Subject: Parking lift for two cars on one bay

Hello,

We fit out garages for collectors and small car storage firms. They run out of floor long before they run out of height, so we want a parking lift: one car goes up, a second parks beneath. We expect to sell 600 a year.

The heaviest vehicles are 4,000 kg pick-ups with a wheelbase of 3 m or more and up to 60% on one axle. Tyres stand at least 1,300 mm apart inside and at most 1,900 mm outside. The lower car needs 1,700 mm of headroom, and 2.5 m of clear width. Low cars must get on, so no slope over 12 degrees. The whole lift has a bay of 6.5 x 3.9 m.

Most halls are rented: no holes in the floor, which may be 10 mm out of level. The lift must roll to another place when empty, without a fork truck, and weigh at most 1,500 kg complete. Halls are unheated, and cars bring in salt water. Supply is 230 V single phase, 16 A.

One person works it from one spot, with full height in two minutes. A car may stay up for months with the power off and must not sink. If a rope is used and breaks, no corner may drop more than 150 mm; any rope must bear five times its greatest tension.

Owners also want to change wheels up there: raise one end of a car, up to 1,700 kg, by 350 mm, starting beneath a car with 120 mm of clearance. A leaking engine or gearbox must not drip on the car below.

We can pay 3,800 euros ex works, everything included. Your maker is a general steel fabricator with cutting, forming, welding, machining and coating, and has the usual suppliers of castings, forgings, mouldings, hydraulics, drives and electrical gear.

Regards,
Purchasing

---

**What has to be carried**

The brief's heaviest vehicle is 4,000 kg. People park pick-ups with tools in them, so I rate the lift at 4,500 kg, or 44.1 kN. The moving platform with its options adds about 9.4 kN by my estimate.

The worst corner occurs with the heavy axle against the wheel stops. With a 3 m wheelbase and 60% on that axle, one crossbeam takes about 31.5 kN of car and 4.7 kN of platform. With the car midway between the posts that is 18.1 kN a corner, or about 18.5 kN with the wheel-changing jack at that end too.

A two-post lift would take less floor, but it needs anchors to keep it upright. Four posts with two runways stand by themselves. I set the posts 2,866 mm apart. The runways are 480 mm wide with their middles 815 mm from the lift's centre line, so they take tyres from 1,150 mm apart inside to 2,110 mm outside.

**One cylinder, hidden in a runway**

Four upright cylinders would need something to keep them in step, and the price speaks for one. I lay a single cylinder under the power-side runway's deck. It pulls four ropes over ten sheaves, so all corners rise together, 1:1 with the stroke.

It pulls instead of pushing. A 35 mm rod, 2 m long and pinned at its ends, buckles at about 38 kN, and I need 62 kN: 53.5 kN of load, 10% for ropes and sheaves and 5% for seals. An 80 mm bore less the rod leaves 4,064 mm², so full load takes 152 bar. The relief valve at 180 bar allows 73 kN.

Doubling the ropes would halve the stroke, but the force doubles to 124 kN. At 180 bar that asks for a 100 mm bore and a barrel of about 115 mm. Between the runway's underside and its deck ribs there are 118 mm, which would leave 3 mm in all. The 95 mm barrel leaves 23 mm.

The pump gives 5.9 l/min. The 1,973 mm of travel needs 8.0 litres, hence 82 seconds. The hydraulic power is 1.5 kW, so a 2.2 kW single-phase motor does it.

The ropes are 11 mm, with a breaking load of 110 kN. A car of 4,500 kg standing 75 mm off the middle, which the runways allow, asks for 5 x 1.1 x 19.3 = 106 kN while it rises, with 10% friction. Common 11 mm rope bears 93 kN, so I buy one of eight compacted strands, with ends that bear the 106 kN too; 12 mm rope would wear sooner on the same sheaves. The sheaves measure 156 mm at the rope's middle, 14 rope diameters. I would like 18, but two such sheaves side by side would reach 249 mm from the runway's centre line, and its inside ends at 235 mm. That wears the ropes faster: their life has still to be worked out, and I ask for a yearly inspection. Each sheave runs on a dry PTFE-lined bush, 35 mm in bore and 20 mm long. It sees most, about 53 MPa at rest, where a front rope turns right back at the rear of the runway.

**Standing for months without oil**

A parked car must rest on steel. Catching windows cut straight into the posts would save pieces, but could not be levelled on a poor floor. I hang a separate 10 mm ladder in each post from an M20 stud with two nuts. The slot at its foot gives 12 mm each way. Rungs lie 100 mm apart, and a sprung pawl at each corner rides over them going up and settles on one when oil is let out. The pawl turns on a 25 mm shaft of 42CrMo4 between two cheeks. The rung lies 40 mm to one side of it, so a guide behind the ladder presses the pawl's nose with 10.2 kN; with the 18.5 kN that bends the shaft to about 260 MPa.

A second pawl at each corner is held clear by the taut rope. If that rope slackens, a spring throws it into the ladder, wherever the release handle stands.

To come down, the operator raises the platform a little, holds one handle and presses the lowering lever. The handle turns two cranks, joined by a tube beside the runway, and four tie rods draw the pawls about 5 mm clear of the ladders. The springs ask for less than 20 N at the knob, before friction and the pawls' weight.

**Light steelwork**

Posts, beams, runways and ramps are mostly folded sheet. At 600 a year, laser, press brake and welding jigs suit the price; moulds pay only for the small plastic slide blocks, 9,600 a year, and the jack's rubber pads, and simple forming tools for the drip pans.

A runway is a 5 mm S355 channel, 155 mm deep, with 16 ribs under its deck. A wheel of 13.2 kN at mid-span, while the other axle is still on the ramp, bends it with about 15.5 kNm, which gives 130 MPa. A plain 8 mm deck would add 52 kg, against 23 kg for the ribs.

The crossbeam is a folded channel closed by a web, 80 x 140 x 5 mm in S355. On its locks it sees about 12.5 kNm, or roughly 190 MPa at the bolt holes. Beams and runways share one underside, with ropes, sheaves and cylinder above it, which saves headroom. The deck stands 167 mm above the floor when down, and ramps 890 mm long meet it at 10.2 degrees.

**Moving it, and working on the car**

Four frames with castors pin to the posts, their free ends standing up. The empty beams come down on these ends and lever the posts off the floor. With 551 mm from wheel to free end and 408 mm to the pin, each corner's 2.35 kN of platform lifts with 3.2 kN, well above the weight of a post, 1.1 kN with the power unit.

A scissor jack rolls on rails between the runways. I rate it at 2,000 kg. It starts with its pads 92 mm above the deck and rises about 400 mm. Closed, its ram needs about 84 kN, or 530 bar on a 45 mm bore, so I buy a 700 bar ram and hand pump. A load presses the frame down on to fixed seats, and a ratcheting prop holds it at four heights. Four loose drip pans and a steel tray for a separate small jack lie on the same rails. Three of the pans stand in a row, where a roof at the end of one reaches over the upturned lip of the next, so that no drop falls between them.

I also buy the main cylinder, power unit, ropes with their ends, hoses, castors, bushes and controls, and two rubber chocks of about 1 kg each that come with the lift.

**Putting it together**

Two posts are stood up and a finished beam, with its ladders, is lowered into them. The power runway, already fitted with cylinder and sheaves, meets this beam. The other runway and the second pair of posts follow, and four M12 bolts hold each runway end. Then come power unit and controls, post caps with ladder and rope nuts, release gear, ramps, pans, jack and castor frames. Oil, levelling and a load test finish it.

**Check against the brief**

- Load of 4,000 kg: met by calculation, rated 4,500 kg; the full load test is still to be done.
- Tyres and posts: met, 1,150 to 2,110 mm, and 2,604 mm between the base plates against 2,500 mm, with the castor frames taken off.
- Headroom: met, 1,898 mm under the ramps on the highest lock, against 1,700 mm. That lock holds the deck at 2,065 mm, though it can rise to 2,140 mm.
- Slope: met, 10.2 degrees against 12.
- Bay: met, 5,835 mm by about 3,480 mm over the lowering lever and the castor frames, in 6,500 by 3,900 mm.
- Floor: met on levelling, 12 mm each way against 10 mm. No anchors are used; sway at full height is to be worked out and tested.
- Rolling: not shown. A castor bears 336 kg on average, against 450 kg, but on an uneven floor three may bear it all, 447 kg each or more. Stronger ones must be chosen, and the effort is to be tested.
- Mass: I aimed at 1,200 kg; my tally is 1,342 kg, still within 1,500 kg. To be weighed.
- Supply: not shown. 2.2 kW keeps to 16 A if the motor's efficiency times power factor is over 0.60, which its data must show; the starting current is to be tested.
- Two minutes: met, 82 seconds.
- One person from one spot: missed. The release knob rides with the platform, from 2.07 m on the highest lock down to about 0.15 m, so the operator must stretch, then stoop with the other hand still on the lowering lever. That bends him down beside a sinking car, so the handle must move to the power post and work the cranks through a sheathed cable. The cable's path to a platform that travels 1,973 mm, its pull and its return have still to be worked out. Rust or ice in it could hold the pawls clear, so its friction is to be tested wet and frozen.
- No sinking: met, steel carries the car: the pawl shafts see 260 MPa and, quenched and tempered, yield at about 750 MPa.
- Drop of 150 mm: to be tested. Rungs are 100 mm apart, and the pawl needs time to swing in. It has 0.1 s, in which a corner falls 50 mm; its swing has still to be worked out.
- Rope factor of five: met by calculation at 4,000 kg: the ends, the weakest part, bear 106 kN, 5.5 times the tension while rising with 10% friction, 75 mm off the middle. At 4,500 kg it is 5.0, and narrow tyres can stand further off, so stronger ropes and ends must be bought for that rating.
- Wheel changing: met on starting height, 92 mm against 120 mm, and on lift. That gap takes 28 mm and the frame's settling 4 mm, which leaves 361 mm on the highest lock, against 350 mm; the 2,000 kg rating is still to be load tested. The row of three pans bars the jack's way to the end by the wheel stops, so before a wheel is changed there they must be lifted out, the foremost first.
- Drips: met where the pans lie. Each catches about 530 mm of length, too little for an engine with its gearbox, which I put at up to 1.5 m. The row of three catches 1,670 mm, and must be slid under both before a leak shows. The fourth pan is for a gearbox at the other axle. A car driven on nose first must also stop short of the wheel stops, as the rails end just ahead of an axle that stands against them. There the need is missed until the stops are set nearer the ramps.
- Salt water: paint and zinc, to be tested. Paint is thinnest on square laser-cut edges, so these must be rounded before the sheets are folded and welded. Cold: the oil must suit the halls' lowest temperature, which I have to ask for.
- Price: not costed yet against 3,800 euros, which must be done before release. The single cylinder, folded sheet and few moulds serve it.

One more limit: a raised ramp bears only about 1,000 N on its tip by estimate, so nobody should hang on it. Its hook, and the edge of the end plate that holds it, must be made to bear a person swinging there, which has to be worked out and adds weight. A car rolling back would break it off, so the two chocks must be set behind the tyres before the lift goes up; the ramps' hooks fill the slots that more wheel stops would need. Chocks can be forgotten, so a stop that rises by itself must be added. The model that follows has neither the chocks, that stop, the stronger hook, edge, castors, ropes and rope ends, the wheel stops nearer the ramps nor the handle on the power post, and must not be released without them.

design.py (build123d, millimetres) builds the pieces and their assembly, and ends with product, the parts list, where each made piece names the folder of its shop programs. Its other words: bodies: what moves as one, the first standing still; joins: how the copies of a body hold; joints: a tree, each at 0 in the pose drawn; stops: copies that meet at the end of a range; loops: pins that close a linkage; couples: gears, screws, belts and cables; followers: pushed along until they touch; springs: their two ends; cables: drawn only; order: each copy with the way it comes from, and how far; show: about six seconds of the product at work; carries: the load of its use; yearly: how many are made in a year; spec: the ratings, loads, sizes and flows of such a product; tolerances: datums, sizes and fits that matter, by piece. Part 1 of 4:

FILE: design.py
"""Four-post parking lift, 4500 kg, with casters, sliding jack, jack tray and drip pans.

x runs from the wheel stops to the ramps; the power side is -y. At a corner, a is measured across the beam
toward the middle of the lift, and (y, z) outward from the column's lips and up from the beam's underside.
"""
from math import asin, atan2, cos, degrees, dist, hypot, pi, radians, sin, tan

from build123d import *


CAPACITY, JACK_CAPACITY, RELIEF = 44100, 19600, 18  # N, N, MPa

# Columns
POST_X, POST_Y = 2360, 1433  # a column's middle; its lips
BASE, BASE_T, BASE_Y, ANCHOR_PITCH, ANCHOR_D = 300, 12, 19, 240, 22  # holes for 19 mm floor anchors
COLUMN_W, COLUMN_D, COLUMN_T, COLUMN_TOP = 170, 120, 5, 2470
MOUTH, LIP_RETURN = 102, 25
TOP_T, COLLAR_H, COLLAR_GAP, CAP_SCREW = 15, 36, 0.3, (88, COLUMN_TOP - 20)
UNIT_Z, BOX_Z, UNIT_PITCH, BOX_PITCH = 1177, 1565, 90, 160
HAT_T, HAT_D, HAT_W, HAT_H, HAT_CROWN, WING_PITCH = 6, 40, 176, 230, 76, 140
FOOT_Z, FOOT_SLOT, EARTH_Z = 60, 35, 1400  # the slot lets a ladder be levelled
LADDER_Y, LADDER_W, LADDER_T, LADDER_Z = 85, 80, 10, (35, 2350)
WINDOW_W, WINDOW_H, RUNG_PITCH, RUNGS = 56, 60, 100, 19
STUD_D, STUD_Z, STUD_L = 20, 2295, 220

# Crossbeams
BEAM_Z, BEAM_W, BEAM_H, BEAM_T, BEAM_R, BEAM_END = 1920, 80, 140, 5, 10, 1278
BEAM_TOP, BEAM_MID = BEAM_Z + BEAM_H, BEAM_Z + BEAM_H / 2
RISE, OVERRUN, FALL = 65, 20, BEAM_Z - BASE_T  # from here to the limit switch, on to the piston's stop, and down to the base plates
CHEEK_T, CHEEK_IN, CHEEK_OUT, CHEEK_H, RIDGE, SLOPE = 8, -193, 75, 261, -90, 50
CHEEK_A = BEAM_W / 2 + CHEEK_T
COVER_T, COVER_FLAT, COVER_SLOPE, COVER_LIP = 2, 65, 155, 26
COVER_SCREWS = [(RIDGE + 40, CHEEK_H - 13), (RIDGE - 50, CHEEK_H - 80)]
BLOCK_L, BLOCK_H, BLOCK_T, BLOCK_WALL, BLOCK_Y, BLOCK_Z = 86, 60, 30.5, 3, 71, (60, 231)
BLOCK_SCREWS, BLOCK_GROOVE, BLOCK_FLOOR = (41, 61), 18, 4
GUIDE_Z, GUIDE_H, GUIDE_T, GUIDE_Y, DOUBLER = 126, 66, 10, (40, 92), (60, 54, 6)

# Ropes and sheaves
ROPE_D, ROPE_R, ROPE_A, ROPE_Y, ROPE_SPREAD = 11, 78, 20, 12, 45
SHEAVE_D, SHEAVE_T, GROOVE_R, GROOVE_ANGLE, GROOVE_LIP, PIN_D = 168, 24, 6, 45, 1, 35
SHEAVE_BUSH, BUSH_GRIP = (PIN_D, 39, 20), 0.05  # ISO 3547: bore, outside, length
KEEPER_R, KEEPER_ANGLE, KEEPER_PASS = SHEAVE_D / 2 + 6, 30, 20  # M8 screws stand 2 off the rims, and keep slack ropes in
LOW, HIGH = BEAM_Z + 48, BEAM_Z + 80  # the two rope levels
SHEAVE = (ROPE_Y - ROPE_R, LOW + ROPE_R - BEAM_Z)
SHEAVE_X, SHEAVE_Y = POST_X - ROPE_A - ROPE_R, ROPE_SPREAD + ROPE_R
SPACER_D, SPACER_BORE, SHORT, MIDDLE, LONG = 48, 36, 7.5, 31.5, 47.5
TAB_T, TAB_REACH, CORNER_PIN, RUNWAY_PIN, ROPE_THREAD = 5, 38, 102, 138, 160
PLAY, CUT_PLAY = 0.08, 0.5  # off a pin in its bearing; on a laser-cut hole for a pin

# Locks; a pawl's points are taken from its shaft
SHAFT, SHAFT_D, PAWL_T, PAWL_A, SWING, HOVER = (45, 182), 25, 15, -16, 13, 10
SLACK_SWING = 16  # still clear when the roller bows the rope of an empty lift
FOOT = [(-12, -40), (12, -75), (47, -75), (47, -70), (35, -45), (20, 0)]
TAIL, PAWL_POST, SLACK_POST = (-72, -160), (-8, 45), (-12, 72)
ROLLER_D, ROLLER_R, ROLLER_L, ROLLER_BORE = 32, 17.5, 24.6, 10  # ROLLER_R reaches the rope's middle
ROLLER = (ROPE_Y + ROLLER_R - SHAFT[0], 50)
SPRING_BOLT, SPRING_D, SPRING_WIRE, SPRING_COILS, SPRING_FREE, SPRING_L = (-66, 226), 9, 1.2, 52, 80, 110.2
SLEEVE_D, SLEEVE_T = 32, 3
TOP_RUNG = BEAM_Z + SHAFT[1] + FOOT[1][1] - HOVER
CLIPS = {16: (15.2, 1), 25: (23.9, 1.2), 30: (28.6, 1.5)}  # DIN 471: groove diameter, ring thickness

RELEASE_Y, RELEASE_TURN, STOP_PIN_R, STOP_PIN_D, STOP_PIN_L, TAIL_SLEEVE = -1105, 48, 24, 10, 32, 14
CRANK_R, CRANK_LEAN, CRANK_T, CRANK_A, CRANK_SHAFT_D, CRANK_SHAFT_L = 42, RELEASE_TURN / 2, 10, -62.5, 20, 190
LINK_A, EYE_W, EYE_REACH, EYE_THREAD, ROD_D, ROD_IN, ROD_THREAD = -73.5, 12, 36, 17, 8, 12, 40
RELEASE_D, RELEASE_T, RELEASE_PASS, CROSS_BOLT_X, RELEASE_GUIDE_X = 25, 2, 28, 2265, 1720
CROSS_HOLE, FORK_W, FORK_T, FORK_SLOT, FORK_Z = 8.2, 30, 5, 10, (-15, 18)  # the long rod's fork
HANDLE_D, HANDLE_OUT, HANDLE_UP, HANDLE_R, HANDLE_THREAD = 12, 55, 92, 18, 18

# Runways
RUNWAY_Y, RUNWAY_W, RUNWAY_H, RUNWAY_T, RUNWAY_R, RUNWAY_LIP = 815, 480, 155, 5, 10, 45
FACE_X = POST_X - BEAM_W / 2  # a beam's inner face
RUNWAY_END, RELEASE_END, RUNWAY_IN = FACE_X - 1, FACE_X - 2.5, RUNWAY_W - 2 * RUNWAY_T
END_T, END_X, SLOT_W, TONGUE_W = 10, (2150, 2435), 12, 275
DECK_Z = BEAM_TOP + END_T  # the deck's underside
LUG_T, LUG_W, BOLT_Y, BOLT_Z, BOLT_HOLE = 10, 75, 280, 42, 13.5
RIB_T, RIB_H, RIB_X = 12, 32, range(-2130, 2131, 284)
SUPPORT_T, SUPPORT_TOP, SUPPORT_X = 12, BEAM_Z + 28, (2195, 2315)
RAIL_W, RAIL_H, RAIL_T, RAIL_L, RAIL_TOP = 40, 60, 4, 4490, 2050
RAIL_STOP_T, RAIL_STOP_Z = 6, (2004, 2074)
RAIL_Y = RUNWAY_Y - RUNWAY_W / 2 - RAIL_W / 2
UNIONS, UNION_Z, UNION_L = (-1920, -1770), 2032, 26
STOP_W, STOP_H, STOP_T, HOOK_T, HOOK_DROP = 404, 62, 8, 4, 80
RAMP_L, RAMP_ANGLE, RAMP_HEAD = 890, 10.2, 20
DOUBLER_END, DOUBLER_R, DOUBLER_LAND = 80, 6, 6  # under a ramp's tongue; the land takes the weld round it
RAMP_RIB_Y, RAMP_RIB_T, TRAY_RIB_X, TRAY_RIB_T = (-119, 0, 119), 3, 45, 10
RAMP_TIP = 80  # the wedges end this far short of the tip
PAN_X, PAN_W, PAN_L, PAN_T, PAN_DEPTH = (-1950, -1377, -804, 1665), 570, 1136, 3, 20  # the first three stand in a row
PAN_LIP, PAN_ROOF, PAN_REACH = 11, 17, 24  # heights above the rails, and how far a roof reaches over the next pan
TRAY_X, TRAY_W, TRAY_H, TRAY_T = 860, 240, 70, 5

# Main cylinder, measured from its pin
CYLINDER_X, CYLINDER_Z, CYLINDER_PIN, CYLINDER_LUG_Y, CYLINDER_LUG_T = -2160, (LOW + HIGH) / 2, 30, 28.5, 15
BORE, BARREL_D, PISTON_ROD, STROKE, PISTON = 80, 95, 35, 2000, 60
BORE_START = 80
BARREL_END = BORE_START + PISTON + STROKE + 70
SHOULDER, PORTS = BARREL_END + 70, (BORE_START + 15, BARREL_END - 80)
PORT_FACE, G38, G38_L, ELBOW_RISE, ELBOW_LEG, HOSE_STIFF = 60, 16.66, 9, 32, 24, 40  # G 3/8 ports; a crimped end reaches HOSE_STIFF past its fitting
ANCHOR_X, ANCHOR_W, ANCHOR_H, ANCHOR_T, ANCHOR_HOLE = CYLINDER_X + SHOULDER + RISE + OVERRUN, 130, 80, 30, 25
ROPE_SLOT, FERRULE_D, FERRULE_L, FERRULE_SEAT, KEEPER_T, ROD_TAIL = 13, 22, 45, 3, 6, 70
SHOE_Y, SHOE_H, SHOE_T, SHOE_SCREWS, WING_Y = (136, 222), 30, 20, (150, 175), 187
SHOE_Z = BEAM_Z + RUNWAY_T + 1 + SHOE_H / 2 - CYLINDER_Z  # the shoes skim the runway's lips
SADDLE_X, SADDLE_W, SADDLE_T, SADDLE_PITCH = -200, 150, 5, 122

# Casters; their heights are taken from the frame's middle
CASTER_TILT = 2  # at rest the free end stands up; a beam presses it level, which lifts the column by 14; drawn at rest
CASTER_Y, CASTER_SEAT, CASTER_H, WHEEL_D, WHEEL_TRAIL, CASTER_PITCH = -313, -15, 155, 125, 38, (80, 60)
BAR_D, BAR_T, FRAME_IN, FRAME_T, FRAME_H, FRAME_Y, FRAME_TIE = 26.9, 2.6, 190, 8, 50, (-826, 179), -168
BAR_Y, TIE_TUBE, CASTER_PIN, CASTER_PLATE, CASTER_TOP = COLUMN_D + BAR_D / 2, (30, FRAME_H, 3), 20, (130, 10), 4
PIN_OUT, ROLL_OUT, SWIVEL = 260, 300, (70, 290)  # a frame is unpinned, rolled clear, and swung about this point

# Scissor jack; its points are (y, z)
JACK_X, JACK_W, JACK_L, JACK_FLOOR, JACK_FLOOR_T, JACK_TUBE = -250, 350, 1038, 1980, 6, (40, 60, 3)
HANGER_T, HANGER_EAR, AXLE_X, AXLE_D, JACK_ROLLER_D, JACK_ROLLER_L, SHAFT_PASS = 10, 30, 202, 16, 45, 34, 26
AXLE_Z = RAIL_TOP + JACK_ROLLER_D / 2
SEAT, SEAT_GAP, AXLE_TRAVEL = (300, 40, 12), 4, 6  # a load presses the frame down until its seats lie on the rails
CAGE_W, CAGE_T, CAGE_REACH, CAGE_Z = 46, 6, 64, (RAIL_TOP - 88, RAIL_TOP + 7)
STEM_D, STEM_IN, STEM_Z, STEM_WASHER, SPRING_PIN = 24, 24, (-120, 16), (44, 25, 4), (5, 40)
COIL_D, COIL_WIRE, COILS, COIL_FREE, COIL_L = 38, 5, 6, 89, 68  # four of these carry the empty jack
ARM_L, ARM_W, ARM_T, ARM_ANGLE, ARM_LUG, INNER_X, OUTER_X, CROSS_D = 680, 80, 15, 46, (110, 30), 62.5, 78.5, 30
ARM_BUSH, ROLLER_BUSH = (CROSS_D, 34, ARM_T), (AXLE_D, 18, 25)  # ISO 3547
TRACK_X, TRACK_T, TRACK_H, TRACK_L, TRACK_SLOT, TRACK_ROLLER = 107, 20, 60, 800, (120, 336), 32
FIXED_LOW = (-ARM_L / 2, JACK_FLOOR + TRACK_H / 2)
RUN, LIFT = ARM_L * cos(radians(ARM_ANGLE)), ARM_L * sin(radians(ARM_ANGLE))
SLIDE_LOW, FIXED_HIGH, SLIDE_HIGH, CROSS = [(FIXED_LOW[0] + i * RUN, FIXED_LOW[1] + k * LIFT) for i, k in ((1, 0), (0, 1), (1, 1), (0.5, 0.5))]
HEAD_W, HEAD_L, HEAD_H, HEAD_T, HEAD_R = 288, 1046, 58, 8, 15
HEAD_TOP = FIXED_HIGH[1] + TRACK_H / 2 + HEAD_T
SLIDER_W, SLIDER_L, SLIDER_T, SLIDER_OUT, SLIDER_GAP, SLIDER_LIP, LIP_T = 308, 526, 8, 235, 2, 25, 5
PAD, PAD_H, PAD_X, PAD_Y = 104, 18, 58, 468
WEB_T, WEB_Y, WEB_Z, LOCK_L, LOCK_W, LOCK_T = 12, (-268, -110), 28, 180, 60, 10
LOCK_ANGLES = (ARM_ANGLE, 37, 28, 19)  # the arms' angles at which it locks
RACK_X, RACK_T, RACK_Z, RACK_TAB, TOOTH_H, TOOTH_LAND = 20, 20, 36, 120, 8, 3
LOCK_OPEN, LOCK_CRANK, LOCK_CRANK_ANGLE, LOCK_CRANK_W, LOCK_CRANK_T, LOCK_HANDLE_L = 100, 55, 43, 24, 6, 170
RAM_CLOSED, RAM_STROKE, RAM_PISTON = 250, 143, (36, 56)
PUMP, PUMP_SHELF, PUMP_PIVOT, PUMP_PORT, PUMP_REST, PUMP_SWING = (232, 315), 58, (-74, 52), (-12, 74), 18, 40
PUMP_FEET = [(x, y) for y in (-40, 105) for x in (-44, 44)]
RAM_PORT_Z, RAM_PORT_LEAN, RAM_PORT_L, PUMP_PORT_L = 55, 45, 48, 33  # the ram's port leans toward its eye, under the closed jack's upper shaft
PORT_D, NPT, NPT_L, HOSE_END_D, HOSE_END_L = 24, 17.1, 10, 20, 60  # 3/8 NPT
HOSE_D, HOSE_R, HOSE_LOOP = 8, 40, (46, 428, JACK_FLOOR + 98)  # the hose's bend at the pump, and the crown of its loop

# Power unit and controls
MOTOR_Y, MOTOR_Z, MOTOR_D, TANK_D, LEVER_PIVOT, LEVER_L, LEVER_TURN = 92, 1045, 156, 180, (28, 84, -28), 133, 15
SWITCH = (44, BEAM_Z + RISE + BLOCK_Z[1] + BLOCK_H / 2 + 44)  # its underside
SWITCH_SCREWS, SWITCH_GLAND, SWITCH_PIVOT, SWITCH_ARM, SWITCH_REST = (12, 62), 37, 10, 60, 65
GLAND_Z = (-90, -50, 90, -10)

HEX = {6: (10, 4, 5.2, 1.8), 8: (13, 5.3, 6.8, 2.4), 10: (16, 6.4, 8.4, 3), 12: (18, 7.5, 10.8, 3.6), 20: (30, 12.5, 18, 6), 24: (36, 15, 20.2, 6.9)}
PITCH = {5: 0.8, 6: 1, 8: 1.25, 10: 1.5, 12: 1.75, G38: 1.337, NPT: 1.41, 18: 1.5, 20: 2.5, 24: 3}
SIDES = (-1, 1)
CORNERS = [(sx, sy) for sx in SIDES for sy in SIDES]
POWER = CORNERS[0]
UP = (Align.CENTER, Align.CENTER, Align.MIN)
DOWN = (Align.CENTER, Align.CENTER, Align.MAX)


def plus(p, q):
    return p[0] + q[0], p[1] + q[1]


def turned(p, angle):
    c, s = cos(radians(angle)), sin(radians(angle))
    return p[0] * c - p[1] * s, p[0] * s + p[1] * c


def heading(p, q):
    return degrees(atan2(q[1] - p[1], q[0] - p[0]))


def mirrored(half):
    return [(-x, y) for x, y in reversed(half)] + half


def lock_step(angle):
    """With the arms at this angle: the prop's tilt to the inner arms, and where its tip stands along them."""
    pin = turned((ARM_LUG[0], -ARM_LUG[1]), 180 - 2 * angle)
    tilt = degrees(asin((pin[1] - RACK_Z) / hypot(LOCK_L, LOCK_T / 2)) - atan2(LOCK_T / 2, LOCK_L))
    return tilt, pin[0] + turned((-LOCK_L, -LOCK_T / 2), tilt)[0]


LOCK_TILT = lock_step(ARM_ANGLE)[0]
LOCK_SCREW = plus(ARM_LUG, turned((38, LOCK_CRANK_W / 2 + 5), LOCK_OPEN - 2 * ARM_ANGLE - LOCK_TILT - LOCK_CRANK_ANGLE))  # its head stops the lock's lever
CORNER_KEEPER = plus(SHEAVE, turned((0, -KEEPER_R), KEEPER_ANGLE))
TAIL_PIN = plus(SHAFT, TAIL)
CASTER_Z = WHEEL_D / 2 - turned((CASTER_Y + WHEEL_TRAIL - BAR_Y, CASTER_SEAT - CASTER_H + WHEEL_D / 2), -CASTER_TILT)[1]  # the pin's height
RAM_PIN = plus(CROSS, turned(ARM_LUG, ARM_ANGLE))
LOCK_PIN = (2 * CROSS[0] - RAM_PIN[0], RAM_PIN[1])
RAM_OUT = dist(SLIDE_LOW, RAM_PIN) - RAM_CLOSED
# A tie rod runs from a crank pin to a pawl's tail: the short one to the power side, the long one across
TIES = {sy: (plus((RELEASE_Y, BEAM_MID), turned((0, sy * CRANK_R), -CRANK_LEAN)), (sy * (POST_Y + TAIL_PIN[0]), BEAM_Z + TAIL_PIN[1])) for sy in SIDES}
ROD_L = {sy: dist(*TIES[sy]) - 2 * (EYE_REACH - ROD_IN) for sy in SIDES}
FORK_AT = TIES[1][0][1] - TIES[1][0][0] * tan(radians(heading(*TIES[1])))  # the long rod's height at the beam's middle


# Features, added to the sketch or part that is open
def span(x0, x1, y0, y1, radius=0, mode=Mode.ADD):
    with Locations(((x0 + x1) / 2, (y0 + y1) / 2)):
        if radius:
            RectangleRounded(x1 - x0, y1 - y0, radius, mode=mode)
        else:
            Rectangle(x1 - x0, y1 - y0, mode=mode)


def holes(d, *points, mode=Mode.SUBTRACT):
    with Locations(*points):
        Circle(d / 2, mode=mode)


def bore(plane, d, *points, depth=500):
    """Holes from a plane, along its normal."""
    with Locations(*[plane * Pos(*p) for p in points]):
        Cylinder(d / 2, depth, align=UP, mode=Mode.SUBTRACT)


def block(xs, ys, zs, mode=Mode.ADD):
    with Locations((sum(xs) / 2, sum(ys) / 2, sum(zs) / 2)):
        Box(xs[1] - xs[0], ys[1] - ys[0], zs[1] - zs[0], mode=mode)


def rod(d, z0, z1, plane=Plane.XY, at=(0, 0), mode=Mode.ADD):
    with Locations(plane * Pos(*at, z0)):
        Cylinder(d / 2, z1 - z0, align=UP, mode=mode)


def folded(points, t, r):
    """Section of sheet t thick, folded along a middle line to the inside radius r."""
    ways = [(Vector(q) - Vector(p)).normalized() for p, q in zip(points, points[1:])]
    corners = [(Vector(p) + Vector(0, 0, side).cross(a + b) * t / 2 / (1 + a.dot(b)), side * a.cross(b).Z)
               for side in SIDES for p, a, b in list(zip(points, ways[:1] + ways, ways + ways[-1:]))[::-side]]
    with BuildSketch() as section:
        Polygon(*[p for p, _ in corners], align=None)
        for p, inside in corners:
            if abs(inside) > 0.01:
                fillet(section.vertices().sort_by_distance(p)[0], r if inside > 0 else r + t)
    return section.sketch


def lever(*bosses):
    """Outline round two bosses, each a (point, radius)."""
    (p, r), (q, s) = bosses
    lean = 90 - degrees(atan2(r - s, (dist(p, q) ** 2 - (r - s) ** 2) ** 0.5))
    left, right = [turned((1, 0), heading(p, q) + k * lean) for k in (1, -1)]
    with BuildSketch() as outline:
        Polygon(*[(c[0] + n[0] * k, c[1] + n[1] * k) for c, k, n in ((p, r, right), (q, s, right), (q, s, left), (p, r, left))], align=None)
        holes(2 * r, p, mode=Mode.ADD)
        holes(2 * s, q, mode=Mode.ADD)
    return outline.sketch


def arc_slot(radius, start, angle, width):
    with BuildSketch() as slot:
        with BuildLine(mode=Mode.PRIVATE):
            arc = CenterArc((0, 0), radius, min(start, start + angle), abs(angle))
        SlotArc(arc, width)
    return slot.sketch


def make_tube(d, inside, length):
    with BuildPart() as tube:
        with BuildSketch():
            Circle(d / 2)
            if inside:
                Circle(inside / 2, mode=Mode.SUBTRACT)
        extrude(amount=length)
    return tube.part


def make_box_tube(w, h, t, length):
    """Rectangular hollow section along y, w wide and h high."""
    with BuildPart() as tube:
        with BuildSketch(Plane.XZ):
            RectangleRounded(w, h, 2 * t)
            RectangleRounded(w - 2 * t, h - 2 * t, t, mode=Mode.SUBTRACT)
        extrude(amount=length / 2, both=True)
    return tube.part


def make_flat(w, length, t):
    with BuildPart() as flat:
        Box(w, length, t, align=UP)
    return flat.part


def make_pin(d, length, grooves=()):
    """Chamfered pin from z = 0, with DIN 471 grooves that start at the given heights."""
    with BuildPart() as pin:
        rod(d - PLAY, 0, length)
        chamfer(pin.edges().filter_by(GeomType.CIRCLE), 1)
        for z in grooves:
            with BuildSketch(Plane.XZ):
                span(CLIPS[d][0] / 2, d, z, z + CLIPS[d][1] + 0.1)
            revolve(axis=Axis.Z, mode=Mode.SUBTRACT)
    return pin.part


# Each shaft with two circlips: diameter, and half the width that lies between the clips
SHAFTS = {"pawl": (SHAFT_D, CHEEK_A + 0.5), "cylinder": (CYLINDER_PIN, CYLINDER_LUG_Y + CYLINDER_LUG_T / 2 + 0.5),
          "track": (SHAFT_D, TRACK_X + TRACK_T / 2 + 0.5), "cross": (CROSS_D, OUTER_X + ARM_T / 2 + 0.5), "ram": (SHAFT_D, INNER_X + ARM_T / 2 + 0.5),
          "axle": (AXLE_D, (STEM_D / 2 + STEM_IN + HANGER_T + JACK_ROLLER_L + 1.5) / 2)}

CLIP_END = 5


def make_shaft(name):
    d, half = SHAFTS[name]
    return make_pin(d, 2 * (half + CLIP_END), (CLIP_END - CLIPS[d][1] - 0.1, CLIP_END + 2 * half))


# Columns
def make_base_plate():
    with BuildPart() as plate:
        with BuildSketch():
            RectangleRounded(BASE, BASE, 5)
            with GridLocations(ANCHOR_PITCH, ANCHOR_PITCH, 2, 2):
                Circle(ANCHOR_D / 2, mode=Mode.SUBTRACT)
        extrude(amount=BASE_T)
    return plate.part

def make_column(switch=False):
    """Lipped channel; z is the height above the floor."""
    half = COLUMN_T / 2
    side, lip = COLUMN_W / 2 - half, MOUTH / 2 + half
    back = Plane.XZ.offset(-COLUMN_D)
    with BuildPart() as column:
        with BuildSketch(Plane.XY.offset(BASE_T)):
            add(folded(mirrored([(side, COLUMN_D - half), (side, half), (lip, half), (lip, LIP_RETURN)]), COLUMN_T, COLUMN_T))
        extrude(amount=COLUMN_TOP - BASE_T)
        bore(back, 9, *[(0, z + s * pitch / 2) for z, pitch in ((UNIT_Z, UNIT_PITCH), (BOX_Z, BOX_PITCH)) for s in SIDES])
        bore(Plane.YZ.offset(-COLUMN_W), 9, CAP_SCREW)
        with BuildSketch(back):
            with Locations((0, FOOT_Z)):
                SlotOverall(FOOT_SLOT, 11, rotation=90)
        extrude(amount=COLUMN_T, mode=Mode.SUBTRACT)
        if switch:
            wall = Plane.YZ.offset(-COLUMN_W / 2)
            bore(back, 6.6, (0, EARTH_Z))  # left bare, for the earth
            bore(wall, 6.6, *[plus(SWITCH, (0, z)) for z in SWITCH_SCREWS], depth=COLUMN_T)
            bore(wall, 17, plus(SWITCH, (0, SWITCH_GLAND)), depth=COLUMN_T)
    return column.part


def make_caster_bar():
    return make_tube(BAR_D, BAR_D - 2 * BAR_T, FRAME_IN - 2)


def make_top_plate():
    with BuildPart() as plate:
        with BuildSketch():
            span(-COLUMN_W / 2 - 7, COLUMN_W / 2 + 7, -15, COLUMN_D + 7, 6)
            holes(22, (0, LADDER_Y), (-ROPE_A, ROPE_Y), (ROPE_A, ROPE_Y))
        extrude(amount=TOP_T)
    return plate.part


def make_top_collar():
    off = COLUMN_T / 2 + COLLAR_GAP
    with BuildPart() as collar:
        with BuildSketch():
            add(folded(mirrored([(COLUMN_W / 2 + off, COLUMN_D + off), (COLUMN_W / 2 + off, CAP_SCREW[0] - 18)]), COLUMN_T, 8))
        extrude(amount=-COLLAR_H)
        bore(Plane.YZ.offset(-COLUMN_W), 9, plus(CAP_SCREW, (0, -COLUMN_TOP)))
    return collar.part


def make_ladder():
    """z is the height above the floor."""
    with BuildPart() as ladder:
        with BuildSketch(Plane.XZ):
            span(-LADDER_W / 2, LADDER_W / 2, *LADDER_Z, 5)
            span(-STUD_D / 2 - 0.1, STUD_D / 2 + 0.1, STUD_Z, LADDER_Z[1], mode=Mode.SUBTRACT)
            with Locations(*[(0, TOP_RUNG + WINDOW_H / 2 - i * RUNG_PITCH) for i in range(RUNGS)]):
                RectangleRounded(WINDOW_W, WINDOW_H, 4, mode=Mode.SUBTRACT)
            holes(10, (0, FOOT_Z))
        extrude(amount=LADDER_T / 2, both=True)
    return ladder.part


def make_ladder_spacer():
    return make_tube(20, 12, COLUMN_D - COLUMN_T - LADDER_Y - LADDER_T / 2)


def make_unit_bracket():
    half = HAT_T / 2
    with BuildPart() as hat:
        with BuildSketch():
            add(folded(mirrored([(HAT_CROWN / 2, half), (HAT_CROWN / 2, HAT_D - half), (HAT_W / 2, HAT_D - half)]), HAT_T, 8))
        extrude(amount=HAT_H / 2, both=True)
        front = Plane.XZ.offset(-HAT_D)
        bore(front, 9, *[(0, s * pitch / 2) for pitch in (UNIT_PITCH, BOX_PITCH) for s in SIDES])
        bore(front, 9, *[(i * WING_PITCH / 2, k * WING_PITCH / 2) for i, k in CORNERS])
    return hat.part


# Crossbeams
BEAM_BOLTS = [(sy * RUNWAY_Y + i * BOLT_Y, k * BOLT_Z) for sy in SIDES for i, k in CORNERS]
BEAM_WINDOWS, BEAM_WINDOW = [(-RUNWAY_Y + s * SHEAVE_Y, 0) for s in SIDES], (132, 80, 12)


def make_beam():  # a channel, open toward +x, that its web closes into a tube
    flange = (BEAM_H - BEAM_T) / 2
    outside = Plane.YZ.offset(-BEAM_W / 2)
    with BuildPart() as beam:
        with BuildSketch(Plane.XZ):
            add(folded([(x, k * flange) for k in SIDES for x in (BEAM_W / 2 - BEAM_T, (BEAM_T - BEAM_W) / 2)[::-k]], BEAM_T, BEAM_R))
        extrude(amount=BEAM_END, both=True)
        bore(outside, BOLT_HOLE, *BEAM_BOLTS)
        bore(outside, CRANK_SHAFT_D + CUT_PLAY, (RELEASE_Y, 0))
        bore(outside, STOP_PIN_D + 0.2, (RELEASE_Y + STOP_PIN_R, 0), depth=BEAM_T)
    return beam.part


def make_beam_web():
    with BuildPart() as web:
        with BuildSketch(Plane.YZ.offset(BEAM_W / 2)):
            Rectangle(2 * BEAM_END, BEAM_H - BEAM_T)
            holes(BOLT_HOLE, *BEAM_BOLTS)
            holes(CRANK_SHAFT_D + CUT_PLAY, (RELEASE_Y, 0))
            with Locations(*BEAM_WINDOWS):
                RectangleRounded(*BEAM_WINDOW, mode=Mode.SUBTRACT)
        extrude(amount=-BEAM_T)
    return web.part


def make_bolt_sleeve():
    return make_tube(20, 14, BEAM_W - 2 * BEAM_T)


def make_cheek(outer):
    knee = CHEEK_H - (RIDGE - CHEEK_IN) * tan(radians(SLOPE))
    with BuildPart() as cheek:
        with BuildSketch(Plane.YZ) as outline:
            Polygon((CHEEK_IN, 0), (CHEEK_OUT, 0), (CHEEK_OUT, CHEEK_H), (RIDGE, CHEEK_H), (CHEEK_IN, knee), align=None)
            fillet(outline.vertices(), 3)
            holes(PIN_D + CUT_PLAY, SHEAVE)
            holes(SHAFT_D + CUT_PLAY, SHAFT)
            holes(6.6, SPRING_BOLT)
            holes(6, *COVER_SCREWS, *[(y, z) for y in BLOCK_SCREWS for z in BLOCK_Z])
            if outer:  # the tail sleeve comes through here
                with Locations(SHAFT):
                    add(arc_slot(dist(TAIL, (0, 0)), heading((0, 0), TAIL), -SWING, TAIL_SLEEVE + 4), mode=Mode.SUBTRACT)
            else:
                holes(8, plus(SHEAVE, (0, -TAB_REACH)), CORNER_KEEPER)
        extrude(amount=CHEEK_T / 2, both=True)
    return cheek.part


def make_ladder_guide():
    """Keeps the ladder to the pawls, and bears their noses under load."""
    side = CHEEK_A + GUIDE_T / 2
    with BuildPart() as guide:
        with BuildSketch():
            add(folded(mirrored([(side, GUIDE_Y[1] + GUIDE_T / 2), (side, GUIDE_Y[0])]), GUIDE_T, 12))
        extrude(amount=GUIDE_H / 2, both=True)
    return guide.part


def make_guide_doubler():
    """Stiffens the guide's back for the blow of a pawl that catches a falling corner."""
    return make_flat(*DOUBLER)


def make_slide_block():
    """Stands on the cheek at z = 0 and is cored from that side. Its screws lie in a groove in the sliding face."""
    half_l, half_h = BLOCK_L / 2 - BLOCK_WALL, BLOCK_H / 2 - BLOCK_WALL
    with BuildPart() as slide:
        with BuildSketch():
            RectangleRounded(BLOCK_L, BLOCK_H, 6)
        extrude(amount=BLOCK_T, taper=1)
        fillet(slide.edges().group_by(Axis.Z)[-1], 4)
        with BuildSketch(Plane.XY.offset(BLOCK_T)):
            Rectangle(2 * BLOCK_L, BLOCK_GROOVE)
        extrude(amount=BLOCK_FLOOR - BLOCK_T, taper=1, mode=Mode.SUBTRACT)
        with BuildSketch():
            span(0.5, half_l, BLOCK_GROOVE / 2 + BLOCK_WALL - 0.5, half_h, 2)
            mirror(about=Plane.YZ)
            mirror(about=Plane.XZ)
        extrude(amount=BLOCK_T - BLOCK_WALL, taper=1, mode=Mode.SUBTRACT)
        fillet([edge for roof in slide.faces().filter_by(Plane.XY).group_by(Axis.Z)[-2] for edge in roof.edges()], 1.2)
        bore(Plane.XY, 6.6, *[(y - BLOCK_Y, 0) for y in BLOCK_SCREWS])
    return slide.part


def make_sheave_cover():
    """The origin is the ridge of the cheeks; the cover stands one bend radius clear of their edges."""
    t, lift, relief = COVER_T, 1.5 * COVER_T, 14
    side, ridge = CHEEK_A + t / 2, (-lift * tan(radians(SLOPE / 2)), lift)
    with BuildPart() as cover:
        with BuildSketch(Plane.YZ):
            add(folded([plus(ridge, turned((-COVER_SLOPE, 0), SLOPE)), ridge, plus(ridge, (COVER_FLAT, 0))], t, t))
        extrude(amount=CHEEK_A - t, both=True)
        for way, length in ((0, COVER_FLAT), (180 + SLOPE, COVER_SLOPE)):
            along = Vector(0, *turned((1, 0), way))
            with BuildSketch(Plane(Vector(0, *ridge) + along * relief, (1 if way else -1, 0, 0), along)):
                add(folded(mirrored([(side, 0), (side, t / 2 - COVER_LIP)]), t, t))
            extrude(amount=length - relief)
        bore(Plane.YZ.offset(-BEAM_W), 6.6, *[plus(p, (-RIDGE, -CHEEK_H)) for p in COVER_SCREWS])
    return cover.part


def make_sheave():
    root, flare = ROPE_R - ROPE_D / 2 + GROOVE_R, GROOVE_ANGLE / 2
    foot = plus((root, 0), turned((0, GROOVE_R), flare))
    with BuildPart() as sheave:
        with BuildSketch(Plane.XZ.shift_origin((0, 0, SHEAVE_T / 2))) as section:
            span(SHEAVE_BUSH[1] / 2, SHEAVE_D / 2, -SHEAVE_T / 2, SHEAVE_T / 2)
            chamfer(section.vertices(), 0.5)
            holes(2 * GROOVE_R, (root, 0))
            flank = [foot, plus(foot, turned((12, 0), flare))]
            Polygon(*[(r, -z) for r, z in flank], *flank[::-1], align=None, mode=Mode.SUBTRACT)
            fillet(section.vertices().group_by(Axis.X)[-1].sort_by(Axis.Y)[1:3], GROOVE_LIP)
        revolve(axis=Axis.Z)
    return sheave.part


def make_rope_roller():
    with BuildPart() as roller:
        with BuildSketch(Plane.XZ) as section:
            span(ROLLER_BORE / 2, ROLLER_D / 2, 0, ROLLER_L)
            chamfer(section.vertices(), 0.5)
            holes(2 * GROOVE_R, (ROLLER_R - ROPE_D / 2 + GROOVE_R, ROLLER_L / 2))
        revolve(axis=Axis.Z)
    return roller.part


def make_spacer(length):
    return make_tube(SPACER_D, SPACER_BORE, length)


def make_pin_tab():
    with BuildPart() as tab:
        with BuildSketch():
            add(lever(((0, 0), 24), ((TAB_REACH, 0), 12)))
            holes(PIN_D + 0.2, (0, 0))
            holes(9, (TAB_REACH, 0))
        extrude(amount=TAB_T)
    return tab.part


# Locks and their release
def make_primary_pawl():
    """Drawn in the ladder. The sole stands on a rung, and the slope rides over the next."""
    with BuildPart() as pawl:
        with BuildSketch(Plane.YZ):
            Polygon(*FOOT, (-10, 0), align=None)
            add(lever(((0, 0), 24), (TAIL, 11)))
            add(lever(((0, 0), 24), (PAWL_POST, 10)))
            holes(SHAFT_D, (0, 0))
            holes(8, TAIL)
            holes(5, PAWL_POST)
        extrude(amount=PAWL_T / 2, both=True)
    return pawl.part


def make_slack_pawl():
    """Drawn as the taut rope holds it, clear of the ladder."""
    with BuildPart() as pawl:
        with BuildSketch(Plane.YZ):
            Polygon(*[turned(p, -SLACK_SWING) for p in FOOT + [(-10, 0)]], align=None)
            add(lever(((0, 0), 24), (ROLLER, 14)))
            add(lever((ROLLER, 14), (SLACK_POST, 9)))
            holes(SHAFT_D, (0, 0))
            holes(8, ROLLER)
            holes(5, SLACK_POST)
        extrude(amount=PAWL_T / 2, both=True)
    return pawl.part


def make_pawl_spring():
    wire, loop = SPRING_WIRE, SPRING_D - SPRING_WIRE
    with BuildPart() as spring:
        add(Pos(0, 0, loop - wire / 2) * make_tube(SPRING_D, loop - wire, SPRING_L - 2 * loop + wire))
        with BuildSketch(Plane.XZ):
            for eye, root in ((loop / 2, loop), (SPRING_L - loop / 2, SPRING_L - loop)):
                span(-loop / 2, loop / 2, root - wire / 2, root + wire / 2)
                holes(SPRING_D - 0.1, (0, eye), mode=Mode.ADD)
                holes(loop - wire, (0, eye))
            span(-loop, loop, 0, SPRING_L, mode=Mode.INTERSECT)
        extrude(amount=wire / 2, both=True)
    return spring.part


SLEEVES = {"short": BEAM_W / 2 + PAWL_A - PAWL_T / 2 - 0.5, "long": BEAM_W / 2 - PAWL_T / 2 - 0.5,
           "jack": TRACK_X - TRACK_T / 2 - INNER_X - ARM_T / 2 - 1, "track": TRACK_X - TRACK_T / 2 - OUTER_X - ARM_T / 2 - 1,
           "arm": 2 * OUTER_X - ARM_T}


def make_sleeve(name):
    return make_tube(SLEEVE_D, SLEEVE_D - 2 * SLEEVE_T, SLEEVES[name])


def make_tail_sleeve():
    """The tail bolt clamps a rod end's ball on to it."""
    return make_tube(TAIL_SLEEVE, 9, PAWL_A - PAWL_T / 2 - LINK_A - EYE_W / 2)


def make_stop_pin():
    return make_tube(STOP_PIN_D, 0, STOP_PIN_L)


def make_crank():
    with BuildPart() as crank:
        with BuildSketch(Plane.YZ):
            for s in SIDES:
                add(lever(((0, 0), 20), ((0, s * CRANK_R), 12)))
            add(arc_slot(STOP_PIN_R, CRANK_LEAN, -RELEASE_TURN, 28))
            add(arc_slot(STOP_PIN_R, CRANK_LEAN, -RELEASE_TURN, STOP_PIN_D + 0.3), mode=Mode.SUBTRACT)  # its ends stop the handle
            holes(CRANK_SHAFT_D + 0.2, (0, 0))
            holes(6, (0, -CRANK_R), (0, CRANK_R))
        extrude(amount=CRANK_T / 2, both=True)
    return crank.part


CRANK_SHAFT_X = POST_X - CRANK_A + CRANK_T / 2 + 5  # its outer end


def make_crank_shaft():
    with BuildPart() as shaft:
        rod(CRANK_SHAFT_D, 0, CRANK_SHAFT_L)
        bore(Plane.YZ.offset(-CRANK_SHAFT_D), CROSS_HOLE, (0, CRANK_SHAFT_X - CROSS_BOLT_X))
    return shaft.part


def make_release_tube():
    with BuildPart() as tube:
        add(make_tube(RELEASE_D, RELEASE_D - 2 * RELEASE_T, 2 * RELEASE_END))
        bore(Plane.YZ.offset(-RELEASE_D), CROSS_HOLE, *[(0, RELEASE_END + s * CROSS_BOLT_X) for s in SIDES])
    return tube.part


def make_release_handle():
    with BuildPart() as handle:  # M12 at the top, for the knob
        with BuildLine(Plane.XZ):
            FilletPolyline((0, 0), (-HANDLE_OUT, 0), (-HANDLE_OUT, HANDLE_UP), radius=HANDLE_R)
        with BuildSketch(Plane.YZ):
            Circle(HANDLE_D / 2)
        sweep()
    return handle.part


def make_tie_rod(side):
    return make_tube(ROD_D, 0, ROD_L[side])  # M8 at both ends


def make_rod_fork():
    """Carries the long tie rod at its middle. The origin is on the rod."""
    with BuildPart() as fork:
        with BuildSketch(Plane.XZ) as outline:
            span(LINK_A + BEAM_W / 2, FORK_W / 2, *FORK_Z)
            fillet(outline.vertices().group_by(Axis.X)[-1], 4)
            with Locations((0, FORK_Z[1])):
                SlotCenterToCenter(2 * FORK_Z[1], FORK_SLOT, rotation=90, mode=Mode.SUBTRACT)
        extrude(amount=FORK_T / 2, both=True)
    return fork.part


def make_release_guide():
    reach = -RELEASE_Y - RUNWAY_Y - RUNWAY_W / 2
    with BuildPart() as guide:
        with BuildSketch(Plane.YZ) as outline:
            span(-30, reach, -30, 30)
            fillet(outline.vertices().group_by(Axis.X)[0], 12)
            holes(RELEASE_PASS, (0, 0))
        extrude(amount=3, both=True)
    return guide.part


# Runways
def make_runway(power=False):
    """z = 0 is the underside, level with the beams'."""
    half = RUNWAY_T / 2
    side = RUNWAY_W / 2 - half
    with BuildPart() as runway:
        with BuildSketch(Plane.YZ):
            add(folded(mirrored([(side, RUNWAY_H - half), (side, half), (RUNWAY_W / 2 - RUNWAY_LIP, half)]), RUNWAY_T, RUNWAY_R))
        extrude(amount=RUNWAY_END, both=True)
        if power:  # for the hose unions, and to reach the rope keepers
            bore(Plane.XZ, 19, *[(x, UNION_Z - BEAM_Z) for x in UNIONS])
            bore(Plane.XY, KEEPER_PASS, *[(sx * SHEAVE_X, s * (SHEAVE_Y + KEEPER_R)) for sx, s in CORNERS], depth=RUNWAY_T)
    return runway.part


SHEAVE_PINS = [(SHEAVE_X - FACE_X, s * SHEAVE_Y) for s in SIDES]  # from the beam's inner face
KEEPERS = [(sx, s * (SHEAVE_Y + k * KEEPER_R)) for sx, k in ((-1, 1), (1, 1), (1, -1)) for s in SIDES]  # two in front, four behind


def make_end_plate():
    """The origin is on the beam's inner face. The inner part lies under the deck."""
    tip, slot = END_X[1] - FACE_X, BEAM_W + STOP_T + 1
    with BuildPart() as plate:
        with BuildSketch() as outline:
            span(0, tip, -RUNWAY_W / 2, RUNWAY_W / 2)
            fillet(outline.vertices().group_by(Axis.X)[-1], 35)
            span(END_X[0] - FACE_X, 0, RUNWAY_R + 1 - RUNWAY_IN / 2, RUNWAY_IN / 2 - RUNWAY_R - 1)
            span(slot - SLOT_W, slot, -TONGUE_W / 2 - 2, TONGUE_W / 2 + 2, mode=Mode.SUBTRACT)
            holes(PIN_D + CUT_PLAY, *SHEAVE_PINS)
        extrude(amount=END_T)
    return plate.part


def make_runway_lug(release=False):
    """The origin is on the runway's wall, at half the beam's height."""
    with BuildPart() as lug:
        with BuildSketch(Plane.YZ) as outline:
            span(0, LUG_W, 2 - BEAM_H / 2, BEAM_H / 2 - 2)
            fillet(outline.vertices().group_by(Axis.X)[-1], 10)
            holes(BOLT_HOLE, *[(BOLT_Y - RUNWAY_W / 2, s * BOLT_Z) for s in SIDES])
            if release:
                holes(RELEASE_PASS, (-RELEASE_Y - RUNWAY_Y - RUNWAY_W / 2, 0))
        extrude(amount=LUG_T / 2, both=True)
    return lug.part


def make_jack_rail():
    return make_box_tube(RAIL_W, RAIL_H, RAIL_T, RAIL_L)


def make_rail_stop():
    return make_flat(RAIL_STOP_Z[1] - RAIL_STOP_Z[0], RAIL_W, RAIL_STOP_T)


def make_deck_rib():
    with BuildPart() as rib:
        with BuildSketch(Plane.YZ) as outline:
            span(1 - RUNWAY_IN / 2, RUNWAY_IN / 2 - 1, -RIB_H, 0)
            chamfer(outline.vertices().group_by(Axis.Y)[-1], RUNWAY_R)
        extrude(amount=RIB_T / 2, both=True)
    return rib.part


def make_sheave_support():
    with BuildPart() as plate:
        with BuildSketch():
            span(SUPPORT_X[0] - FACE_X, SUPPORT_X[1] - FACE_X, -RUNWAY_IN / 2, RUNWAY_IN / 2)
            holes(PIN_D + CUT_PLAY, *SHEAVE_PINS)
            holes(8, *[plus(p, (-TAB_REACH, 0)) for p in SHEAVE_PINS], *[(SHEAVE_X - FACE_X, y) for sx, y in KEEPERS if sx > 0])
        extrude(amount=-SUPPORT_T)
    return plate.part

def make_cylinder_lug():
    with BuildPart() as lug:
        with BuildSketch(Plane.XZ) as outline:
            span(-SUPPORT_X[1] - CYLINDER_X + 10, 45, SUPPORT_TOP - CYLINDER_Z, BEAM_TOP - CYLINDER_Z)
            chamfer(outline.vertices().group_by(Axis.X)[-1].sort_by(Axis.Y)[-1], 48)
            holes(CYLINDER_PIN + CUT_PLAY, (0, 0))
        extrude(amount=CYLINDER_LUG_T / 2, both=True)
    return lug.part


SADDLE_SCREWS = [(s * SADDLE_PITCH / 2, DECK_Z - RIB_H / 2 - CYLINDER_Z) for s in SIDES]


def make_saddle_hanger():
    """Welded under the deck. The origin is on the cylinder's axis."""
    with BuildPart() as hanger:
        with BuildSketch(Plane.YZ):
            span(-SADDLE_W / 2, SADDLE_W / 2, DECK_Z - RIB_H - CYLINDER_Z, DECK_Z - CYLINDER_Z)
            holes(8, *SADDLE_SCREWS)
        extrude(amount=RIB_T)
    return hanger.part

def make_cylinder_saddle():
    """Cradles the barrel, and stays above the runway's underside."""
    with BuildPart() as saddle:
        with BuildSketch(Plane.YZ) as outline:
            span(-SADDLE_W / 2, SADDLE_W / 2, BEAM_Z + 2 - CYLINDER_Z, DECK_Z - 6 - CYLINDER_Z)
            fillet(outline.vertices().group_by(Axis.Y)[0], 40)
            with Locations((0, BARREL_D / 2)):
                SlotCenterToCenter(BARREL_D, BARREL_D, rotation=90, mode=Mode.SUBTRACT)
            holes(9, *SADDLE_SCREWS)
        extrude(amount=-SADDLE_T)
    return saddle.part


ROPE_SEATS = [(i * ROPE_SPREAD, k * (HIGH - LOW) / 2) for i, k in CORNERS]


def make_rope_anchor():
    """z = 0 faces the cylinder. Each rope goes in from the side, and its ferrule drops into a seat."""
    with BuildPart() as plate:
        with BuildSketch():
            Rectangle(ANCHOR_W, ANCHOR_H)
            holes(ANCHOR_HOLE, (0, 0))
            with Locations(*[(x + x / ROPE_SPREAD * 20, y) for x, y in ROPE_SEATS]):
                SlotCenterToCenter(40, ROPE_SLOT, mode=Mode.SUBTRACT)
        extrude(amount=ANCHOR_T)
        bore(Plane.XY, FERRULE_D + 1, *ROPE_SEATS, depth=FERRULE_SEAT)
    return plate.part


def make_anchor_keeper():
    """Its slots cross the anchor's, so that a slack rope stays in. Its wings pass under the long ropes, and carry the shoes."""
    tip = SHOE_H / 2 - 3
    with BuildPart() as keeper:
        with BuildSketch():
            Polygon((0, ANCHOR_H / 2), (0, -ANCHOR_H / 2), (ANCHOR_W / 2, -ANCHOR_H / 2), (SHOE_Y[0], SHOE_Z - tip), (WING_Y, SHOE_Z - tip),
                    (WING_Y, SHOE_Z + tip), (ANCHOR_W / 2, ANCHOR_H / 2), align=None)
            mirror(about=Plane.YZ)
            holes(ANCHOR_HOLE, (0, 0))
            holes(6, *[(s * y, SHOE_Z) for s in SIDES for y in SHOE_SCREWS])
            with Locations(*[(x, y + 20 * y / abs(y)) for x, y in ROPE_SEATS]):
                SlotCenterToCenter(40, ROPE_SLOT, rotation=90, mode=Mode.SUBTRACT)
        extrude(amount=KEEPER_T)
    return keeper.part


def make_anchor_shoe():
    """Keeps the ropes' lay from twisting the anchor, and carries the rod when they are slack."""
    with BuildPart() as shoe:
        with BuildSketch():
            span(*SHOE_Y, -SHOE_H / 2, SHOE_H / 2, 3)
            holes(6.6, *[(y, 0) for y in SHOE_SCREWS])
        extrude(amount=SHOE_T)
    return shoe.part


def make_wheel_stop():
    with BuildPart() as stop:
        with BuildSketch(Plane.YZ) as outline:
            span(-STOP_W / 2, STOP_W / 2, 0, STOP_H)
            fillet(outline.vertices().group_by(Axis.Y)[-1], 50)
            span(-TONGUE_W / 2, TONGUE_W / 2, -HOOK_DROP, 10, 10)
        extrude(amount=STOP_T / 2, both=True)
    return stop.part


RAMP_SLOPE = tan(radians(RAMP_ANGLE))
RAMP_SHEET = HOOK_T / cos(radians(RAMP_ANGLE))  # the sloping sheet, measured upright
RAMP_Z = DECK_Z + RAMP_SHEET
RAMP_SOLE = FALL + 0.5 - RAMP_Z  # on the floor when the lift is down and a wheel comes on
RAMP_BACK = RAMP_HEAD + 4 + HOOK_T  # behind the head


def hook_section(layer, drop, end, r):
    """The tongue (layer 0) bears on the beam, and the doubler inside it (layer 1) on the far edge of the slot."""
    hook, middle = POST_X + BEAM_W / 2 + (layer + 0.5) * HOOK_T - END_X[1], (0.5 - layer) * RAMP_SHEET
    return folded([(hook, -drop), *[(x, middle - x * RAMP_SLOPE) for x in (hook, end)]], HOOK_T, r)


def make_ramp():
    """The origin is on the deck's underside, over the end plate's outer edge."""
    t, r = HOOK_T, 8
    along = Vector(1, 0, -RAMP_SLOPE).normalized()
    root, side = Plane(along * RAMP_HEAD / along.X, (0, 1, 0), along), RUNWAY_W / 2 - t / 2
    with BuildPart() as ramp:
        with BuildSketch(root):
            add(folded(mirrored([(side, t / 2), (side, -170)]), t, r))
        extrude(amount=RAMP_L - RAMP_HEAD - RAMP_TIP)
        with BuildSketch(Plane.XZ):  # the sides are wedges that stand on the floor
            span(-50, RAMP_L, -400, RAMP_SOLE)
            span(-50, RAMP_HEAD - 4, -400, -25)
        extrude(amount=RUNWAY_W, both=True, mode=Mode.SUBTRACT)
        with BuildSketch(root):
            span(t + r - RUNWAY_W / 2, RUNWAY_W / 2 - t - r, 0, t)
        extrude(amount=RAMP_L / along.X - RAMP_HEAD)
        with BuildSketch(Plane.XZ):
            add(hook_section(0, HOOK_DROP, 100, r))
        extrude(amount=TONGUE_W / 2, both=True)
    return ramp.part


def make_ramp_doubler():
    """Welded all round under tongue and hook. It rests on the end plate, and runs on over the head and the ribs."""
    with BuildPart() as doubler:
        with BuildSketch(Plane.XZ):
            add(hook_section(1, HOOK_DROP - DOUBLER_LAND, DOUBLER_END, DOUBLER_R))
        extrude(amount=TONGUE_W / 2 - DOUBLER_LAND, both=True)
    return doubler.part


def make_ramp_head():  # closes the ramp's high end, between the wedges
    with BuildPart() as head:
        with BuildSketch(Plane.YZ) as outline:
            span(HOOK_T - RUNWAY_W / 2, RUNWAY_W / 2 - HOOK_T, RAMP_SOLE, -RAMP_BACK * RAMP_SLOPE)
            chamfer(outline.vertices().group_by(Axis.Y)[-1], 9)
            span(-TONGUE_W / 2, TONGUE_W / 2, -RAMP_BACK * RAMP_SLOPE - RAMP_SHEET, 0, mode=Mode.SUBTRACT)  # for the doubler
        extrude(amount=HOOK_T)
    return head.part


def make_ramp_rib():
    ends, step = (RAMP_BACK, RAMP_L - 20), DOUBLER_END + DOUBLER_LAND
    with BuildPart() as rib:
        with BuildSketch(Plane.XZ):
            Polygon(*[(x, RAMP_SOLE) for x in ends], *[(x, -x * RAMP_SLOPE) for x in (ends[1], step)],
                    *[(x, -x * RAMP_SLOPE - RAMP_SHEET) for x in (step, ends[0])], align=None)
        extrude(amount=RAMP_RIB_T / 2, both=True)
    return rib.part


def make_pan_form(wall=0):
    """The pan's hollow under a slab, or with a wall its outside. The flange's underside is z = 0."""
    top = PAN_T - wall
    with BuildPart() as form:
        with BuildSketch(Plane.XY.offset(top)):
            RectangleRounded(PAN_W - 42 + 1.6 * wall, 2 * RAIL_Y - RAIL_W - 20 + 1.6 * wall, 22 + 0.8 * wall)
        extrude(amount=-PAN_DEPTH, taper=12)
        fillet(form.edges().group_by(Axis.Z)[0], 6 + wall)
        with BuildSketch(Plane.XY.offset(top)):
            Rectangle(PAN_W - 12, PAN_L)  # the upturned ends take over from here
        extrude(amount=20)
        fillet(form.faces().filter_by(Plane.XY).sort_by(Axis.Z)[1].inner_wires()[0].edges(), 6 - wall)
    return form.part


def make_drip_pan():
    """One end has a lip, and the other a roof that reaches over the next pan's lip."""
    half, end = PAN_T / 2, PAN_W / 2
    with BuildPart() as pan:
        add(make_pan_form(PAN_T))
        add(make_pan_form(), mode=Mode.SUBTRACT)
        with BuildSketch(Plane.XZ):
            add(folded([(14 - end, half), (half - end, half), (half - end - 1, PAN_LIP)], PAN_T, 2))
            add(folded([(end - 14, half), (end - half, half), (end - half + 1, PAN_ROOF - half), (end + PAN_REACH, PAN_ROOF - half)], PAN_T, 2))
        extrude(amount=PAN_L / 2, both=True)
    return pan.part


TRAY_L = 2 * RAIL_Y - RAIL_W - 8  # between the rails


def make_jack_tray():
    t, side = TRAY_T, TRAY_W / 2 - TRAY_T / 2
    with BuildPart() as tray:
        with BuildSketch(Plane.XZ):
            add(folded(mirrored([(side, t / 2), (side, t - TRAY_H)]), t, 1.5 * t))
        extrude(amount=TRAY_L / 2, both=True)
        block((2 * t - TRAY_W / 2 + 4, TRAY_W / 2 - 2 * t - 4), (-PAN_L / 2, PAN_L / 2), (0, t))
    return tray.part


def make_tray_rib():
    return make_flat(TRAY_H - TRAY_T, TRAY_L, TRAY_RIB_T)


# Caster frames
def make_caster_arm():
    with BuildPart() as arm:
        with BuildSketch(Plane.YZ) as outline:
            span(*FRAME_Y, -FRAME_H / 2, FRAME_H / 2)
            fillet(outline.vertices().group_by(Axis.X)[-1], 16)
            holes(CASTER_PIN + CUT_PLAY, (BAR_Y, 0))
        extrude(amount=FRAME_T / 2, both=True)
    return arm.part


def make_caster_tie():
    return make_box_tube(*TIE_TUBE, FRAME_IN)


CASTER_BOLTS = [(i * CASTER_PITCH[0] / 2, k * CASTER_PITCH[1] / 2) for i, k in CORNERS]


def make_caster_plate():
    with BuildPart() as plate:
        with BuildSketch():
            Rectangle(FRAME_IN, CASTER_PLATE[0])
            holes(9, *CASTER_BOLTS)
        extrude(amount=CASTER_PLATE[1])
    return plate.part


# Scissor jack
def make_jack_floor():
    half = JACK_W / 2 - 6
    with BuildPart() as floor:
        with BuildSketch():
            span(-half, half, -JACK_L / 2, JACK_L / 2)
            span(0, PUMP[0] + PUMP_SHELF, PUMP[1] - 58, PUMP[1] + 130, 10)  # the pump's shelf
            holes(55, (0, 286))
            holes(9, *[plus(PUMP, p) for p in PUMP_FEET])
        extrude(amount=-JACK_FLOOR_T)
    return floor.part


def make_jack_side():
    with BuildPart() as side:
        add(make_box_tube(*JACK_TUBE, JACK_L))
        bore(Plane.YZ.offset(-JACK_W), SHAFT_PASS, (FIXED_LOW[0], 0), (SLIDE_LOW[0], 0))  # the shafts go in through these
    return side.part


def make_jack_hanger():
    """z is the height above the floor."""
    with BuildPart() as hanger:
        with BuildSketch(Plane.XZ):
            span(-AXLE_X, AXLE_X, JACK_FLOOR - 12, RAIL_TOP + SEAT_GAP + SEAT[2] + 6)
            for s in SIDES:
                span(s * AXLE_X - HANGER_EAR, s * AXLE_X + HANGER_EAR, CAGE_Z[0] - 8, AXLE_Z + 26, 10)
                with Locations((s * AXLE_X, AXLE_Z + AXLE_TRAVEL / 2)):
                    SlotOverall(AXLE_D + AXLE_TRAVEL, AXLE_D + CUT_PLAY, rotation=90, mode=Mode.SUBTRACT)
        extrude(amount=HANGER_T / 2, both=True)
    return hanger.part


def make_jack_seat():
    return make_flat(*SEAT)
